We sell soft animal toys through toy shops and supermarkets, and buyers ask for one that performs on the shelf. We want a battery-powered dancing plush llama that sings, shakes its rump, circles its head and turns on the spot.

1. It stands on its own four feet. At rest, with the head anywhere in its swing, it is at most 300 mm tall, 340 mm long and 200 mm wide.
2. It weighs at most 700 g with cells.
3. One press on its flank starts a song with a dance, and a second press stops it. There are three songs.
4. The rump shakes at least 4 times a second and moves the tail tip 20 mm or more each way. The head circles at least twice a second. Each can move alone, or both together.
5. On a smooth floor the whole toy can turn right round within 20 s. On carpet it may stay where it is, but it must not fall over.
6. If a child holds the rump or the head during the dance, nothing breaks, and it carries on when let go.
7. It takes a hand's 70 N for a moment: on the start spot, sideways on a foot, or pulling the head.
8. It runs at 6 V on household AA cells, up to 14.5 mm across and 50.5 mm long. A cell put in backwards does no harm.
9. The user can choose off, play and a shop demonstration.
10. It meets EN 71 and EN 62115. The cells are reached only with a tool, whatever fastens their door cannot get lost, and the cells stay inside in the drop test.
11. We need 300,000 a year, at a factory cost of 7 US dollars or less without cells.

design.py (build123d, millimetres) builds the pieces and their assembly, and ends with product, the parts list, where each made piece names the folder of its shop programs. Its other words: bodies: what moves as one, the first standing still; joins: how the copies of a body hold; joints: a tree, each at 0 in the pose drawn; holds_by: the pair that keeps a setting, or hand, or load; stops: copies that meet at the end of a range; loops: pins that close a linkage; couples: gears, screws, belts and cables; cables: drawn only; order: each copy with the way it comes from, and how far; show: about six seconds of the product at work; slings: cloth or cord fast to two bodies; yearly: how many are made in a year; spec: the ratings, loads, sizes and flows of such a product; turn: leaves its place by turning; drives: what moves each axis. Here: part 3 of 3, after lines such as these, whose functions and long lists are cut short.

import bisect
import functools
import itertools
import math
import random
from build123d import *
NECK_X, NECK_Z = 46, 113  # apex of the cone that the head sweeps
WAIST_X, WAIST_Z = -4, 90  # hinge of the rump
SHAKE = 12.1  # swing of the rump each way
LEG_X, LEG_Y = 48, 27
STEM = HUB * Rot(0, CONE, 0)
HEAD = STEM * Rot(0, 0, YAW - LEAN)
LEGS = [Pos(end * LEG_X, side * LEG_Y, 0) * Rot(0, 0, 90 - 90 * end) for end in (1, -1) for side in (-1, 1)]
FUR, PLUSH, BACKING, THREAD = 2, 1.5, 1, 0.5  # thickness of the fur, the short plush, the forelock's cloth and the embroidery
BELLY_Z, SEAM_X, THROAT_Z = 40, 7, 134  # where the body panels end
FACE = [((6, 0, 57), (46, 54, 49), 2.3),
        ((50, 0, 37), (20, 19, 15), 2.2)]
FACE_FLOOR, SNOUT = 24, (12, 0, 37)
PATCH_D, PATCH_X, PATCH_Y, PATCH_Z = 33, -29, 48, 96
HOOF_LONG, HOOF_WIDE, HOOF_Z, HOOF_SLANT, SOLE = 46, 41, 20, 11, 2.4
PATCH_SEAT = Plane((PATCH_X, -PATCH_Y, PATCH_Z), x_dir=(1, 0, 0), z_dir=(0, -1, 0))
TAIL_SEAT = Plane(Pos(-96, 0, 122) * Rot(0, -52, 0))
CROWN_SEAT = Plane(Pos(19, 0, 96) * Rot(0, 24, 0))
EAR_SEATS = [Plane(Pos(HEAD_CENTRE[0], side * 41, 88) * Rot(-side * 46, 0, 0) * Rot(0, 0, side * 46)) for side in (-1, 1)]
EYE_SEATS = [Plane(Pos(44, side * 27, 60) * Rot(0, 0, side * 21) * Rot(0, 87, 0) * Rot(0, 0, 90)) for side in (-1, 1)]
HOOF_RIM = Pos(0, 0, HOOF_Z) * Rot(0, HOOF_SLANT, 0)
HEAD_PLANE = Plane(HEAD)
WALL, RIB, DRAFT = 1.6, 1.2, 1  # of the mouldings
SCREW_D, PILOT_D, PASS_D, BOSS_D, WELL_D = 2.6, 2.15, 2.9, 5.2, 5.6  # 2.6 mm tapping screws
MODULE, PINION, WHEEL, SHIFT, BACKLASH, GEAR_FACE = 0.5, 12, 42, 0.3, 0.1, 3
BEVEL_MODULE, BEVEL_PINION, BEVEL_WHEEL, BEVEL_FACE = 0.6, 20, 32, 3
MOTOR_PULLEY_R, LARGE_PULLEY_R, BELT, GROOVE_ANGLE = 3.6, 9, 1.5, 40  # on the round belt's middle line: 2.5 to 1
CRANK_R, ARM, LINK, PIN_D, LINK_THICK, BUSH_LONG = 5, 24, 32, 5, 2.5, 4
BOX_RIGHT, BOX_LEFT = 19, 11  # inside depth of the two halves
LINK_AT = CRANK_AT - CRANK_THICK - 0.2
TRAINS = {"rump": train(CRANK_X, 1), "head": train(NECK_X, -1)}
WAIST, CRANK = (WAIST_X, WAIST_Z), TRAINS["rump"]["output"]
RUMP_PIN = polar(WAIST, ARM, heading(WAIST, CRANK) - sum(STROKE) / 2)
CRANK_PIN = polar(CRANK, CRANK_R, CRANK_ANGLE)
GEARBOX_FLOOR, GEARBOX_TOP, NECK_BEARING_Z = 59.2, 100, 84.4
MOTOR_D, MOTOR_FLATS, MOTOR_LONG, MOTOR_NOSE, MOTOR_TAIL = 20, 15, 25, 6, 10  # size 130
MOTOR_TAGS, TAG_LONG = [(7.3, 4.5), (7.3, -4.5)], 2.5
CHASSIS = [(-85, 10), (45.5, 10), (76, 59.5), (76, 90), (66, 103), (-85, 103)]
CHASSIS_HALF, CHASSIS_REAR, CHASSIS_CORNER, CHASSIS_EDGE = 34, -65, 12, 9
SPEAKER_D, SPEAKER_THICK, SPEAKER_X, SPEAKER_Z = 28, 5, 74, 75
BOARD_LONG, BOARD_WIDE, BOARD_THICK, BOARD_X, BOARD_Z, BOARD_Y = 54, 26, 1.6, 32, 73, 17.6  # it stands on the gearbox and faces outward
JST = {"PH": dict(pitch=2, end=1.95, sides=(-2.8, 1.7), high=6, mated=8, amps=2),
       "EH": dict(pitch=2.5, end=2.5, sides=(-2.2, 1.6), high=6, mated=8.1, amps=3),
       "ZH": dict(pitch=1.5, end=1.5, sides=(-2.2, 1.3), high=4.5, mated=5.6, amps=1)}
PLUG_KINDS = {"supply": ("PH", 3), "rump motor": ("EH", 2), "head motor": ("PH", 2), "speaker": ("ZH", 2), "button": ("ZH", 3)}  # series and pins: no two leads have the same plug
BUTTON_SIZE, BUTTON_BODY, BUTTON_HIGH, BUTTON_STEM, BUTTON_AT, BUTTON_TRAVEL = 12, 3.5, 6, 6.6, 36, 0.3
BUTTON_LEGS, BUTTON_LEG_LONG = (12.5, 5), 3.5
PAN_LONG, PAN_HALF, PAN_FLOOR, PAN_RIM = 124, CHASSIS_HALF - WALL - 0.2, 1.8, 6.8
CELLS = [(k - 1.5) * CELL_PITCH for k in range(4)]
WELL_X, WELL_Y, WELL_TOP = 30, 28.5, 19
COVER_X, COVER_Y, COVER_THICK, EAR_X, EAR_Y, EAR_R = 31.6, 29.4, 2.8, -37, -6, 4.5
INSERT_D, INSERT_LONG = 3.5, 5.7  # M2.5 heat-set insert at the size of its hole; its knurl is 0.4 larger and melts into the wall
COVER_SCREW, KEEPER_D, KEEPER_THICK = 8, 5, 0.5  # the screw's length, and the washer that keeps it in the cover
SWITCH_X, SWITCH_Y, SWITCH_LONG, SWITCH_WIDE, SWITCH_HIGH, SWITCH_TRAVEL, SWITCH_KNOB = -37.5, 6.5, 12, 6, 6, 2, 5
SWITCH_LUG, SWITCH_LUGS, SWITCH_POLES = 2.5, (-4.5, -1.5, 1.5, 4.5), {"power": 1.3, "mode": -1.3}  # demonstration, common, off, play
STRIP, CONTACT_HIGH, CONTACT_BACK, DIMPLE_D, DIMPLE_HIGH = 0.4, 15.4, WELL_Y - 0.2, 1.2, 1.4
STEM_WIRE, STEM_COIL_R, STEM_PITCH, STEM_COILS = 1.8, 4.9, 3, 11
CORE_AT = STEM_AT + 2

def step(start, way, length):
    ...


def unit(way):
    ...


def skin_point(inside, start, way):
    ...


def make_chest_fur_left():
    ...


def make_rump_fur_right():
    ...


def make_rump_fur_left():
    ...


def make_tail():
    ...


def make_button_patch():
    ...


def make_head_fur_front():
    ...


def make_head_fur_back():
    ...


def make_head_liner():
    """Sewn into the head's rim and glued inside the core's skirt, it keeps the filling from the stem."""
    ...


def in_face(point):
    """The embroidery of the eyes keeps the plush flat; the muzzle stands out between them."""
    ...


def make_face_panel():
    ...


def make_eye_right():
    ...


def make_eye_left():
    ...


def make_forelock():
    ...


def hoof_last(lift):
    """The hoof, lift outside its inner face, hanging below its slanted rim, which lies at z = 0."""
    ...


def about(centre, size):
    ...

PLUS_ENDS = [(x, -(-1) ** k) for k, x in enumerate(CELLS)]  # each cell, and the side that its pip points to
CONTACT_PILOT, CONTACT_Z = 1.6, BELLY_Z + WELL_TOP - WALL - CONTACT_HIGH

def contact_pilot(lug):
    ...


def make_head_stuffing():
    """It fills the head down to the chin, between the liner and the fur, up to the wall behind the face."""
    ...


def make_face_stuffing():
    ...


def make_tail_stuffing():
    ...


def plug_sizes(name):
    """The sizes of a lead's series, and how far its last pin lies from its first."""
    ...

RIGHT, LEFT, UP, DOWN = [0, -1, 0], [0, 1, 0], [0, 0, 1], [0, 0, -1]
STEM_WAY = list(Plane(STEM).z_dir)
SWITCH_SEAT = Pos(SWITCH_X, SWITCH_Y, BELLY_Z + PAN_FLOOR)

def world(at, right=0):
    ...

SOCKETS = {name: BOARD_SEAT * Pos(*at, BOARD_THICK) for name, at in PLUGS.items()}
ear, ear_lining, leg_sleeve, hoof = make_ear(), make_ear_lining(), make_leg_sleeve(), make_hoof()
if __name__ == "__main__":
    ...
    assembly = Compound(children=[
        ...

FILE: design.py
        Pos() * make_chest_fur_left(),  # Chest fur left-1
        Pos() * make_rump_fur_right(),  # Rump fur right-1
        Pos() * make_rump_fur_left(),  # Rump fur left-1
        TAIL_SEAT.location * make_tail(),  # Tail-1
        TAIL_SEAT.location * make_tail_stuffing(),  # Tail stuffing-1
        PATCH_SEAT.location * make_button_patch(),  # Button patch-1
        HEAD * make_head_stuffing(),  # Head stuffing-1
        HEAD * make_head_liner(),  # Head liner-1
        HEAD * make_face_stuffing(),  # Face stuffing-1
        HEAD * make_head_fur_front(),  # Head fur front-1
        HEAD * make_head_fur_back(),  # Head fur back-1
        HEAD * make_face_panel(),  # Face panel-1
        HEAD * EYE_SEATS[0].location * make_eye_right(),  # Eye right-1
        HEAD * EYE_SEATS[1].location * make_eye_left(),  # Eye left-1
        HEAD * CROWN_SEAT.location * make_forelock(),  # Forelock-1
        *[HEAD * seat.location * ear for seat in EAR_SEATS],  # Ear
        *[HEAD * seat.location * ear_lining for seat in EAR_SEATS],  # Ear lining
    ])


# ================================================================ wires and threads
WIRE_D, WIRE_BEND = 1, 3.4  # 26 AWG
WIRE_Y, BEHIND_Y = BOARD_Y + BOARD_THICK + JST["EH"]["mated"] + WIRE_BEND + 0.1, BOX_LEFT + WALL + 1.2  # the loom runs over the plugs, and the head motor's leads behind the board
LUG_Y, LUG_Z = STRIP / 2 - CONTACT_BACK, CONTACT_Z + contact_pilot(True)[1]
LOOM_Z, UNDER_Z = BELLY_Z + WELL_TOP + 0.7, BELLY_Z + WELL_TOP - 4


def wire(colour, *corners, on_rump=0):
    """A wire with rounded corners. Its first points may ride on the rump."""
    points = [Vector(p) for p in corners]
    ways = [(b - a).normalized() for a, b in zip(points, points[1:])]
    through = [(points[0], ways[0])]
    for point, before, after in zip(points[1:], ways, ways[1:]):
        back = WIRE_BEND * math.tan(math.radians(before.get_angle(after) / 2))
        through += [(point - before * back, before), (point + after * back, after)]
    through.append((points[-1], ways[-1]))
    return {"d": WIRE_D, "finish": colour + " plastic", "through": [["rump" if k < on_rump else "chassis", list(p), list(way)] for k, (p, way) in enumerate(through)]}


def plugged(name, pin):
    """The last corner of a wire, and its end in a plug."""
    size = plug_sizes(name)
    end = (SOCKETS[name] * Pos(pin * size["pitch"], 0, size["mated"])).position
    return [(end.X, WIRE_Y, end.Z), tuple(end)]


def switch_lug(pole, k, z=BELLY_Z + PAN_FLOOR + SWITCH_HIGH + SWITCH_LUG):
    return (SWITCH_X + SWITCH_POLES[pole], SWITCH_Y + SWITCH_LUGS[k], z)


def into_supply(pin):
    """The three supply wires rise side by side to their plug."""
    end = plugged("supply", pin)
    return [(end[0][0] - 5.5, WIRE_Y, LOOM_Z), *end]


def switch_wire(pin, colour, *start):
    """From the mode switch, along the roof of the cells' well."""
    y, end = WIRE_Y - 9.3 + 1.2 * pin, into_supply(pin)
    return wire(colour, *start, (start[-1][0], y, LOOM_Z), (end[0][0], y, LOOM_Z), *end)


def minus_wire():
    """It crosses under the gearbox."""
    end = into_supply(2)
    x, z = end[0][0], GEARBOX_FLOOR - 1.2
    return wire("black", (CELLS[-1], LUG_Y, LUG_Z), (x, LUG_Y, LUG_Z), (x, LUG_Y + 4, z), (x, WIRE_Y - 6, z), *end)


def motor_wire(name, pin, colour):
    """The rump motor's leads come out beside the board, the head motor's go over its upper edge."""
    (x, z), end = step(TRAINS[name]["motor"], MOTOR_TAGS[1 - pin], 1), plugged(name + " motor", pin)
    if name == "rump":
        way = [(x, WIRE_Y, z), (end[0][0], WIRE_Y, BOARD_Z + 2 * pin - 1)]
    else:
        top = BOARD_Z + BOARD_WIDE / 2 + 3
        way = [(x, BEHIND_Y, z), (end[0][0], BEHIND_Y, top), (end[0][0], WIRE_Y, top)]
    return wire(colour, (x, MOTOR_LONG + TAG_LONG - BOX_RIGHT, z), *way, *end)


def speaker_wire(pin, colour):
    y, z, end = 1.5 - 3 * pin, SPEAKER_Z - 10.5, plugged("speaker", pin)
    x = SPEAKER_X - SPEAKER_THICK - 3.2 - 1.1 * pin
    return wire(colour, (SPEAKER_X - 2.8, y, z), (x, y, z), (x, WIRE_Y - 8, z + 2 * pin), (end[0][0] + 7, WIRE_Y, z + 3 * pin), *end)


def button_wire(pin, colour):
    """It crosses the waist in a slack loop, and runs over the chassis and down its left flank to the window."""
    x, z, aside, end = PATCH_X - BUTTON_LEGS[0] / 2, about(PATCH_Z, BUTTON_LEGS[1])[1 - pin], 1.3 * pin, plugged("button", pin)[1]
    top, flank = CHASSIS[-1][1] + 0.8, CHASSIS_HALF + 0.8
    return wire(colour, (x, BUTTON_LEG_LONG - BUTTON_AT, z), (x, 7 - BUTTON_AT, z), (x + 3, -24, 106 - aside), (x + 11, -12, 108 - aside), (WAIST_X - 10, -2, 111 - aside), (end[0], 14 + aside, top),
                (end[0], flank - 5.5, top), (end[0], flank, top - 5.5), (end[0], flank, end[2]), end, on_rump=7)


def stitch(*spots):
    """A line of satin stitch on the muzzle, through (across, up)."""
    line = Edge.make_spline([(SNOUT[0], y, z) for y, z in spots])
    on_face = [skin_point(in_face, tuple(p), (1, 0, 0)) for p in line.positions([k / 6 for k in range(7)])]
    line = Edge.make_spline([step(p, unit(step(p, FACE[1][0], -1)), PLUSH / 2 + 0.5) for p in on_face]).moved(HEAD)
    return {"d": 1.3, "finish": "#b8626e fabric", "through": [["head", list(line @ (k / 6)), list(line % (k / 6))] for k in range(7)]}


def hoof_seam(place):
    """The seam that closes a hoof at its high end."""
    hoof = HOOF_RIM * hoof_last(PLUSH)
    line = Edge.make_spline([(hoof.find_intersection_points(Axis((-HOOF_LONG, 0, z), (1, 0, 0)))[0][0].X - 0.2, 0, z) for z in range(4, HOOF_Z + 4, 3)]).moved(place)
    return {"d": 0.8, "finish": "#b01e6a fabric", "through": [["chassis", list(line @ (k / 4)), list(line % (k / 4))] for k in range(5)]}


# ================================================================ product
def made(name, material, finish, **more):
    return {name: {"folder": name.lower().replace(" ", "_"), "material": material, "finish": finish, **more}}


def plush(name, colour):
    return made(name, "fabric", colour + " fabric")


def filling(name, grams):
    return {name: {"bought": "polyester fibre filling", "material": "felt", "finish": "white fabric", "grams": grams}}


def connector(name, lead, header, grams):
    """A socket and its plug."""
    series, pins = PLUG_KINDS[lead]
    kinds = {"socket": f"header {header}", "plug": f"housing {series}R-{pins} with crimped contacts"}
    return {f"{name} {half}": {"bought": f"JST {series} {kind}, {JST[series]['amps']} A", "material": "PA6", "finish": "white plastic", "grams": grams} for half, kind in kinds.items()}


def washer_head(length):
    return {"bought": f"washer-head tapping screw 2.6 x {length}", "material": "steel", "finish": "zinc steel", "grams": 0.7,
            "threads": [{"male": True, "d": SCREW_D, "pitch": -1.17, "from": [0, 0, 0], "to": [0, 0, -length]}]}


def copies(name, count):
    return [f"{name}-{k + 1}" for k in range(count)]


def put(names, way=None, travel=60):
    return {"put": names if isinstance(names, list) else [names], **({"from": way, "travel": travel} if way else {})}


def screw_on(name):
    return {**put(name, STEM_WAY, 12), "lead": STEM_PITCH, "at": [NECK_X, 0, NECK_Z]}


def dress(*names):
    return [{"put": [name], "in_place": "opened"} for name in names]


def hinge(name, at, on="chassis", moves=None, **more):
    return {"name": name, "type": "hinge", "on": on, "moves": moves or name, "at": world(at), "axis": LEFT, **more}


def dance(shakes, circles, seconds):
    """The turns of the crank and the neck, counted from the start."""
    return {"move": {"rump crank": 360 * shakes, "neck": 360 * circles, "swivel": -360 * circles}, "seconds": seconds, "steady": True}


NUMBERED = list(enumerate(TRAINS, 1))
CONNECTORS = ["Supply", "Rump", "Lead", "Speaker", "Button"]
SPRUNG = list(zip(copies("Cell spring", 4), [*copies("Bridge contact", 3), "End contact-2"]))
MOTOR = "DC motor, size 130, 4.5 V 2.7 W, 9000 rpm, with a knurled shaft and 100 nF across its tags"
TACT_SWITCH, SLIDE_SWITCH = "tactile switch 12 x 12, 12 V 50 mA, 1.3 N", "slide switch 2P3T, 6 V 2 A"  # a press of 2.6 N on the patch tips the toy
MOTOR_TORQUE, MOTOR_RPM, CLUTCH_TORQUE = 0.0015, 9000, 0.02  # N m; the clutch limits the peak, well below stall
RATIO, STAGE_EFFICIENCY = LARGE_PULLEY_R / MOTOR_PULLEY_R * (WHEEL / PINION) ** 2, 0.9
BEVEL_RATIO = BEVEL_WHEEL / BEVEL_PINION
HAND = 70  # N, for a moment; from the button it passes through the hinge pin into both halves of the chassis

product = {
    "name": "Dancing plush llama",
    "yearly": 300000,
    "spec": {"grams": 610, "volts": 6, "loads": [{"on": "Leg-1", "newtons": HAND, "way": RIGHT, "at": [LEG_X, -LEG_Y, SOLE + PLUSH]}, {"on": "Button cap-1", "newtons": HAND, "way": LEFT}]},
    "pieces": {
        **plush("Chest fur right", "#f1c2da"), **plush("Chest fur left", "#f1c2da"), **plush("Rump fur right", "#f1dcc6"), **plush("Rump fur left", "#f1dcc6"),
        **plush("Belly panel", "#f1c2da"), **plush("Tail", "#bcc6dc"), **plush("Button patch", "#ee5fa7"), **plush("Leg sleeve", "#f4f4f6"), **plush("Hoof", "#e0308a"),
        **plush("Head fur front", "#f7bfd0"), **plush("Head fur back", "#f7bfd0"), **plush("Face panel", "#f4f4f6"), **plush("Forelock", "#f7d3a0"),
        **plush("Ear", "#f7c8dc"), **plush("Ear lining", "#e8388c"), **plush("Eye right", "#1b1214"), **plush("Eye left", "#1b1214"),
        **plush("Belly pleat", "#f1c2da"), **plush("Head liner", "#f4f4f6"),
        **made("Flank pad", "foam", "white plastic"), **made("Chest pad", "foam", "white plastic"),
        "Rump wadding": {"bought": "thermally bonded polyester wadding, faced with scrim", "material": "felt", "finish": "white fabric", "grams": 3},  # it sheds no fibre into the belts
        **filling("Head stuffing", 15), **filling("Face stuffing", 3), **filling("Tail stuffing", 1),
        **made("Sole", "PA6", "#d02c80 plastic"),
        **made("Chassis right", "ABS", "white plastic"), **made("Chassis left", "ABS", "white plastic"),
        **made("Rump right", "ABS", "white plastic"), **made("Rump left", "ABS", "white plastic"), **made("Button cap", "ABS", "white plastic"), **made("Button pad", "foam", "dark grey plastic"),
        **made("Gearbox right", "acetal (POM)", "#d8d4c8 plastic"), **made("Gearbox left", "acetal (POM)", "#d8d4c8 plastic"),
        **made("Battery box", "ABS", "white plastic"), **made("Battery cover", "ABS", "white plastic"),
        **made("Leg", "ABS", "white plastic"), **made("Head core", "ABS", "white plastic"),
        **made("Input pinion", "PA6", "#e8e0c0 plastic"), **made("Clutch pinion", "PA6", "#e8e0c0 plastic"), **made("Bevel pinion", "PA6", "#e8e0c0 plastic"),
        **made("Clutch wheel", "acetal (POM)", "white plastic"), **made("Output wheel", "acetal (POM)", "white plastic"), **made("Bevel wheel", "acetal (POM)", "white plastic"),
        **made("Motor pulley", "acetal (POM)", "white plastic"), **made("Large pulley", "acetal (POM)", "white plastic"),
        **made("Crank", "acetal (POM)", "white plastic"), **made("Link", "PA6", "#e8e0c0 plastic"),
        **made("Neck hub", "PA6", "#e8e0c0 plastic"), **made("Stem", "PA6", "#e8e0c0 plastic"),
        **made("Input shaft", "cold-heading steel C10C", "steel"), **made("Clutch shaft", "cold-heading steel C10C", "steel"), **made("Crank shaft", "cold-heading steel C10C", "steel"),
        **made("Bevel shaft", "cold-heading steel C10C", "steel"), **made("Neck shaft", "bolt steel 23MnB4", "steel"), **made("Hinge pin", "cold-heading steel C10C", "steel"),
        **made("Clutch spring", "spring steel", "steel"), **made("Stem spring", "spring steel", "steel"),
        **made("Bridge contact", "steel DC01", "nickel"), **made("End contact", "steel DC01", "nickel"), **made("Cell spring", "spring steel", "nickel"),
        **made("Board", "FR4", "green plastic"),
        **connector("Supply", "supply", "B3B-PH-K-S", 0.2), **connector("Rump", "rump motor", "B2B-EH-A", 0.2), **connector("Lead", "head motor", "B2B-PH-K-S", 0.15),
        **connector("Speaker", "speaker", "B2B-ZR", 0.08), **connector("Button", "button", "B3B-ZR", 0.1),
        "Motor case": {"bought": MOTOR, "material": "steel", "finish": "zinc steel", "grams": 17},
        "Motor rotor": {"bought": MOTOR, "material": "steel", "finish": "steel", "grams": 0.8},
        "Belt": {"bought": "round drive belt 1.5, 70 long, stretched to 79", "material": "rubber NBR", "finish": "black rubber", "grams": 0.15},  # elastic: its stretch is its tension
        "Speaker": {"bought": "speaker 28 mm, 8 ohm 0.5 W", "material": "steel", "finish": "black plastic", "grams": 6},
        "Button switch": {"bought": TACT_SWITCH, "material": "PA6", "finish": "black plastic", "grams": 1},
        "Button plunger": {"bought": TACT_SWITCH, "material": "PA6", "finish": "black plastic", "grams": 0.3},
        "Mode switch": {"bought": SLIDE_SWITCH, "material": "steel", "finish": "zinc steel", "grams": 1},
        "Mode slider": {"bought": SLIDE_SWITCH, "material": "PA6", "finish": "black plastic", "grams": 0.1},
        "Cell": {"bought": "CELL AA", "grams": 23},  # alkaline
        "Gearbox screw": {"bought": "TAPPING 2.6x18"}, "Board screw": {"bought": "TAPPING 2.2x6.5"},
        "Chassis screw": {"bought": "TAPPING 2.6x10"}, "Rump screw": {"bought": "TAPPING 2.6x10"}, "Leg screw": {"bought": "TAPPING 2.6x10"},
        "Crank screw": washer_head(8), "Link screw": washer_head(10), "Head screw": washer_head(8),
        "Link bush": {"bought": "sintered bronze bush 3 x 5 x 4", "material": "sintered bronze", "finish": "brass", "grams": 0.3},
        "Cover screw": {"bought": f"ISO7045 M2.5x{COVER_SCREW}"}, "Cover insert": {"bought": f"INSERT M2.5x{INSERT_LONG}"},
        "Cover washer": {"bought": "nylon retaining washer for M2.5", "material": "PA6", "finish": "white plastic", "grams": 0.01,
                         "threads": [{"male": False, "d": 2.5, "pitch": 0.45, "from": [0, 0, 0], "to": [0, 0, KEEPER_THICK]}]}},
    "bodies": {
        "chassis": ["Chassis right-1", "Chassis left-1"],
        "rump": ["Rump right-1", "Rump left-1", *copies("Rump screw", 3), "Link bush-1", "Link screw-1", "Button switch-1",
                 "Rump wadding-1", "Rump fur right-1", "Rump fur left-1", "Tail-1", "Tail stuffing-1", "Button patch-1"],
        "neck": ["Neck shaft-1", "Bevel wheel-1", "Neck hub-1", "Stem spring-1", "Stem-1", "Head screw-1"],  # the spring lets the stem give way to a hand
        "head": ["Head core-1", "Head liner-1", "Head stuffing-1", "Face stuffing-1",
                 "Head fur front-1", "Head fur back-1", "Face panel-1", "Eye right-1", "Eye left-1", "Forelock-1", *copies("Ear", 2), *copies("Ear lining", 2)],
        "rump crank": ["Crank shaft-1", "Output wheel-1", "Crank-1", "Crank screw-1"],
        "link": ["Link-1"],
        "head output": ["Bevel shaft-1", "Output wheel-2", "Bevel pinion-1"],
        **{f"{name} cluster": [f"Clutch shaft-{k}", f"Clutch spring-{k}", f"Clutch wheel-{k}", f"Clutch pinion-{k}"] for k, name in NUMBERED},  # the wheel ratchets round when the toy is held
        **{f"{name} input": [f"Input shaft-{k}", f"Input pinion-{k}", f"Large pulley-{k}"] for k, name in NUMBERED},
        **{f"{name} rotor": [f"Motor rotor-{k}", f"Motor pulley-{k}"] for k, name in NUMBERED},
        "button": ["Button plunger-1", "Button pad-1", "Button cap-1"],  # the cap goes on into the pad until it lands on the rump
        "mode": ["Mode slider-1"]},
    "joins": [
        *([f"{hub}-{k}", f"{shaft}-{k}", "press"] for k in (1, 2) for hub, shaft in (("Motor pulley", "Motor rotor"), ("Large pulley", "Input shaft"), ("Input pinion", "Input shaft"), ("Clutch pinion", "Clutch shaft"))),
        ["Output wheel-1", "Crank shaft-1", "press"], ["Crank-1", "Crank shaft-1", "press"],
        ["Output wheel-2", "Bevel shaft-1", "press"], ["Bevel pinion-1", "Bevel shaft-1", "press"],
        ["Bevel wheel-1", "Neck shaft-1", "press"], ["Neck hub-1", "Neck shaft-1", "press"],
        ["Stem spring-1", "Neck hub-1", "press"], ["Stem spring-1", "Stem-1", "press"],  # the coils are tight in both threads
        ["Cover insert-1", "Battery box-1", "press"],  # melted in with a hot tip
        *([contact, "Battery box-1", "glue"] for contact in (*copies("Bridge contact", 3), *copies("End contact", 2))),
        *([spring, plate, "solder"] for spring, plate in SPRUNG), ["Button cap-1", "Button pad-1", "glue"], ["Button pad-1", "Button plunger-1", "glue"],
        *(join for name in CONNECTORS for join in ([f"{name} socket-1", "Board-1", "solder"], [f"{name} plug-1", f"{name} socket-1", "press"])),
        ["Button switch-1", "Rump right-1", "glue"], ["Mode switch-1", "Battery box-1", "glue"], ["Speaker-1", "Chassis right-1", "glue"],
        ["Flank pad-1", "Chassis right-1", "glue"], ["Flank pad-2", "Chassis left-1", "glue"], ["Chest pad-1", "Chassis right-1", "glue"],
        ["Rump wadding-1", "Rump right-1", "glue"], ["Head stuffing-1", "Head core-1", "glue"], ["Belly panel-1", "Battery box-1", "glue"],
        ["Head liner-1", "Head core-1", "glue"], ["Head liner-1", "Head fur back-1", "sew"], ["Head liner-1", "Head fur front-1", "sew"], ["Belly pleat-1", "Belly panel-1", "sew"],
        *([f"{a}-{k}", f"{b}-{k}", how] for k in range(1, 5) for a, b, how in (("Hoof", "Leg sleeve", "sew"), ("Hoof", "Leg", "glue"), ("Sole", "Hoof", "glue"))),
        *([sleeve, "Belly panel-1", "sew"] for sleeve in copies("Leg sleeve", 4)),
        *([f"{part} fur {side}-1", other, "sew"] for side in ("right", "left") for part, other in (("Chest", "Belly pleat-1"), ("Rump", "Belly pleat-1"), ("Rump", f"Chest fur {side}-1"), ("Rump", "Tail-1"), ("Chest", "Head fur front-1"))),
        ["Rump fur right-1", "Rump wadding-1", "glue"], ["Rump fur left-1", "Rump wadding-1", "glue"], ["Head fur front-1", "Head stuffing-1", "glue"],  # hot melt keeps the patch and the face in place
        ["Chest fur right-1", "Chest fur left-1", "sew"], ["Rump fur right-1", "Rump fur left-1", "sew"], ["Button patch-1", "Rump fur right-1", "sew"],
        *([name, "Head fur front-1", "sew"] for name in ("Head fur back-1", "Face panel-1", "Forelock-1")),
        ["Eye right-1", "Face panel-1", "sew"], ["Eye left-1", "Face panel-1", "sew"],
        *([f"Ear-{k}", other, "sew"] for k in (1, 2) for other in ("Head fur back-1", f"Ear lining-{k}")),
    ],
    "joints": [
        hinge("rump crank", CRANK),
        hinge("waist", WAIST, moves="rump", range=[-SHAKE, SHAKE]),  # the crank's stroke; the stop pegs meet 2 degrees further on
        hinge("crank pin", CRANK_PIN, on="rump crank", moves="link"),
        {"name": "neck", "type": "hinge", "on": "chassis", "moves": "neck", "at": [NECK_X, 0, NECK_Z], "axis": UP},
        {"name": "swivel", "type": "hinge", "on": "neck", "moves": "head", "at": list((STEM * Pos(0, 0, CORE_AT)).position), "axis": STEM_WAY},  # not driven: the fur turns it back as the neck goes round
        hinge("head output", TRAINS["head"]["output"]),
        *(hinge(f"{name} {body}", shafts[axis]) for name, shafts in TRAINS.items() for body, axis in (("cluster", "cluster"), ("input", "input"), ("rotor", "motor"))),
        {"name": "button", "type": "slide", "on": "rump", "moves": "button", "at": world((PATCH_X, PATCH_Z), BUTTON_AT), "axis": LEFT, "range": [0, BUTTON_TRAVEL], "holds_by": ["Button plunger-1", "Button switch-1"]},  # it springs back on the dome of the switch
        {"name": "mode", "type": "slide", "on": "chassis", "moves": "mode", "at": list(SWITCH_SEAT.position), "axis": LEFT, "range": [-SWITCH_TRAVEL, SWITCH_TRAVEL], "holds_by": ["Mode slider-1", "Mode switch-1"]}],
    "stops": [{"joint": "button", "at": BUTTON_TRAVEL, "between": ["Button plunger-1", "Button switch-1"]},
              *({"joint": "mode", "at": way * SWITCH_TRAVEL, "between": ["Mode slider-1", "Mode switch-1"]} for way in (-1, 1))],
    "loops": [{"between": ["link", "rump"], "at": world(RUMP_PIN, LINK_AT - LINK_THICK / 2), "axis": LEFT}],
    "couples": [
        {"follows": "head output", "drive": "neck", "ratio": BEVEL_RATIO, "between": ["Bevel pinion-1", "Bevel wheel-1"]},
        *(couple for (k, name), output in zip(NUMBERED, ("rump crank", "head output")) for couple in (
            {"follows": f"{name} cluster", "drive": output, "ratio": -WHEEL / PINION, "between": [f"Clutch pinion-{k}", f"Output wheel-{k}"]},
            {"follows": f"{name} input", "drive": f"{name} cluster", "ratio": -WHEEL / PINION, "between": [f"Input pinion-{k}", f"Clutch wheel-{k}"]},
            {"follows": f"{name} rotor", "drive": f"{name} input", "between": [f"Motor pulley-{k}", f"Large pulley-{k}"], "belt": f"Belt-{k}"}))],
    "drives": [{"joint": joint, "by": [f"Motor case-{k}", f"Motor rotor-{k}"], "rated": round(MOTOR_TORQUE * RATIO * bevel * STAGE_EFFICIENCY ** stages, 3),
                "peak": round(CLUTCH_TORQUE * WHEEL / PINION * bevel * STAGE_EFFICIENCY ** (stages - 2), 3), "speed": round(MOTOR_RPM * 6 / RATIO / bevel)}
               for k, joint, bevel, stages in ((1, "rump crank", 1, 3), (2, "neck", BEVEL_RATIO, 4))],
    "slings": [*([f"Chest fur {side}-1", "chassis", "head"] for side in ("right", "left")), *([name, "chassis", "rump"] for name in ("Rump fur right-1", "Rump fur left-1", "Belly pleat-1"))],
    # Rails. VBAT: four AA cells in series, 6 V, 1.1 A in the dance, through the mode switch (demonstration, off, play), socket J1, the polarity guard Q6 and the resettable fuse F1.
    #   3V3: from VBAT by the regulator U3, 250 mA, for the controller U1, the song memory U2 and the amplifier U4.
    # Rump motor: switch Q1 with diode D2, socket J2, red and black pair. Head motor: H-bridge Q2 to Q5, socket J3, orange and brown pair.
    #   Each takes 0.6 A at 4.5 V, which half-used cells still give to one motor; the transistors bear 4 A. U1 sets their speeds by pulse width, with pauses of 0.3 ms or more, in which the winding's current dies.
    #   It reads the head motor's back EMF, either way round, between its two leads: on PA7, and on PA1 while U2 is idle.
    #   It ramps them up one after the other, so that the cells give 1.5 A at most, and lets the head stop before it reverses.
    # Speaker: amplifier U4, socket J4, white pair. Flank button, which starts and stops the dance when let go within a second: input PA5 of U1, socket J5, blue pair; the third way of its plug stays empty.
    # The mode switch cuts all power. One pole carries the current, with both outer lugs linked; the other only signals the demonstration (yellow), which U1 reads on PA2 while U2 is idle.
    "cables": [
        wire("red", (CELLS[0], LUG_Y, LUG_Z), (switch_lug("power", 1)[0], LUG_Y, LUG_Z), (switch_lug("power", 1)[0], LUG_Y + 2, UNDER_Z), switch_lug("power", 1, UNDER_Z + 2), switch_lug("power", 1)),
        wire("red", switch_lug("power", 1), switch_lug("mode", 1)),
        wire("red", switch_lug("power", 0), step(switch_lug("power", 0), (1, 1, 0), 3), step(switch_lug("power", 3), (1, -1, 0), 3), switch_lug("power", 3)),
        switch_wire(0, "red", switch_lug("power", 3), switch_lug("power", 3, UNDER_Z)),
        switch_wire(1, "yellow", switch_lug("mode", 0), switch_lug("mode", 0, UNDER_Z), step(switch_lug("mode", 3, UNDER_Z), LEFT, 2)),
        minus_wire(),
        motor_wire("rump", 0, "black"), motor_wire("rump", 1, "red"), motor_wire("head", 0, "orange"), motor_wire("head", 1, "brown"),
        speaker_wire(0, "white"), speaker_wire(1, "white"), button_wire(0, "blue"), button_wire(1, "blue"),
        stitch((-13, 43), (-8, 39.5), (0, 38), (8, 39.5), (13, 43)), stitch((0, 38), (0, 29.5)), *(stitch((0, 29.5), (side * 4, 28), (side * 8, 28.5), (side * 11, 31.5)) for side in (-1, 1)),  # nose and mouth
        *(hoof_seam(place) for place in LEGS),
    ],
    "order": [
        *(group for k, name in NUMBERED for group in (
            {"group": f"{name} input", "steps": [put(f"Input shaft-{k}"), put(f"Input pinion-{k}", LEFT)]},
            {"group": f"{name} cluster", "steps": [put(f"Clutch shaft-{k}"), put(f"Clutch spring-{k}", RIGHT), put(f"Clutch wheel-{k}", RIGHT), put(f"Clutch pinion-{k}", RIGHT)]})),
        {"group": "head output", "steps": [put("Bevel shaft-1"), put("Bevel pinion-1", RIGHT)]},
        {"group": "neck", "steps": [put("Neck hub-1"), put("Neck shaft-1", DOWN), put("Bevel wheel-1", DOWN), screw_on("Stem spring-1")]},
        {"group": "board", "steps": [put("Board-1"), put([f"{name} socket-1" for name in CONNECTORS], LEFT)]},
        {"group": "gearbox", "steps": [
            put("Gearbox left-1"), *(put([f"Motor case-{k}", f"Motor rotor-{k}"], RIGHT) for k in (1, 2)),
            put("Crank shaft-1", RIGHT), *(put("@" + group, RIGHT) for group in ("neck", "head output", "rump input", "head input", "rump cluster", "head cluster")),
            put(copies("Output wheel", 2), RIGHT), put("Gearbox right-1", RIGHT), put(copies("Gearbox screw", 4), LEFT),
            put(copies("Motor pulley", 2), RIGHT), put(copies("Large pulley", 2), RIGHT), *dress("Belt-1", "Belt-2"),  # the belts are endless, and are stretched over the pulleys
            put("Crank-1", LEFT), put("Link-1", LEFT), put("Crank screw-1", LEFT), put("@board", LEFT), put(copies("Board screw", 2), LEFT), put(["Rump plug-1", "Lead plug-1"], LEFT)]},
        *({"group": spring, "steps": [put(plate), put(spring, [0, side, 0])]} for (spring, plate), (_, side) in zip(SPRUNG, PLUS_ENDS)),
        {"group": "belly", "steps": [
            put("Battery box-1"), put("Cover insert-1", DOWN), put(["Mode switch-1", "Mode slider-1"], UP), put("End contact-1", DOWN), *(put("@" + spring, DOWN) for spring, _ in SPRUNG),
            put(copies("Cell", 4), DOWN), put("Cover washer-1", DOWN),  # the washer stays on the screw, behind the cover
            {"put": ["Battery cover-1"], "turn": {"at": [COVER_X, 0, BELLY_Z + PAN_FLOOR], "axis": LEFT, "angle": -6}, "path": [[-5, 0, -0.5], [0, 0, -30]]}, put("Cover screw-1", DOWN)]},
        {"group": "button", "steps": [put("Rump right-1"), put(["Button switch-1", "Button plunger-1"], RIGHT), put("Button pad-1", RIGHT), put("Button cap-1", RIGHT)]},
        {"group": "core", "steps": [put("Stem-1"), put("Head core-1", STEM_WAY), put("Head screw-1", STEM_WAY)]},
        put("Chassis right-1"), put("Speaker-1", LEFT), put("@belly", LEFT, 100), put("@gearbox", LEFT, 100), put(["Supply plug-1", "Speaker plug-1"], LEFT),
        put("Chassis left-1", LEFT), put(copies("Chassis screw", 5), LEFT),
        put("Hinge pin-1", RIGHT, 90), put("Rump left-1", LEFT), put("Link bush-1", RIGHT, 80), put("Link screw-1", RIGHT, 80), put("@button", RIGHT), put(copies("Rump screw", 3), RIGHT),
        put("Button plug-1", LEFT), put("Flank pad-1", RIGHT), put("Flank pad-2", LEFT), put("Chest pad-1", [1, 0, 0]),
        put(copies("Leg", 4), DOWN), put(copies("Leg screw", 8), DOWN),
        screw_on("@core"), *dress("Head liner-1"), put("Head stuffing-1", STEM_WAY),
        # The panels are sewn together inside out, and the skin is drawn over the frame as one
        *dress("Rump wadding-1", "Belly panel-1", "Belly pleat-1", *copies("Leg sleeve", 4), *copies("Hoof", 4)), put(copies("Sole", 4), DOWN),
        *dress("Chest fur right-1", "Chest fur left-1", "Rump fur right-1", "Rump fur left-1", "Button patch-1", "Head fur back-1", "Head fur front-1"),
        put("Tail stuffing-1", list(TAIL_SEAT.z_dir)), put("Face stuffing-1", list(HEAD_PLANE.x_dir)), *dress("Tail-1", "Face panel-1"),
        *dress("Eye right-1", "Eye left-1", "Forelock-1", *copies("Ear", 2), *copies("Ear lining", 2)),
    ],
    "show": [{"move": {"mode": SWITCH_TRAVEL}, "seconds": 0.2}, {"move": {"button": BUTTON_TRAVEL}, "seconds": 0.2}, {"move": {"button": 0}, "seconds": 0.2},
             dance(5, 0, 1.2), dance(18, 7, 2.8), dance(18, 13, 2)],
}
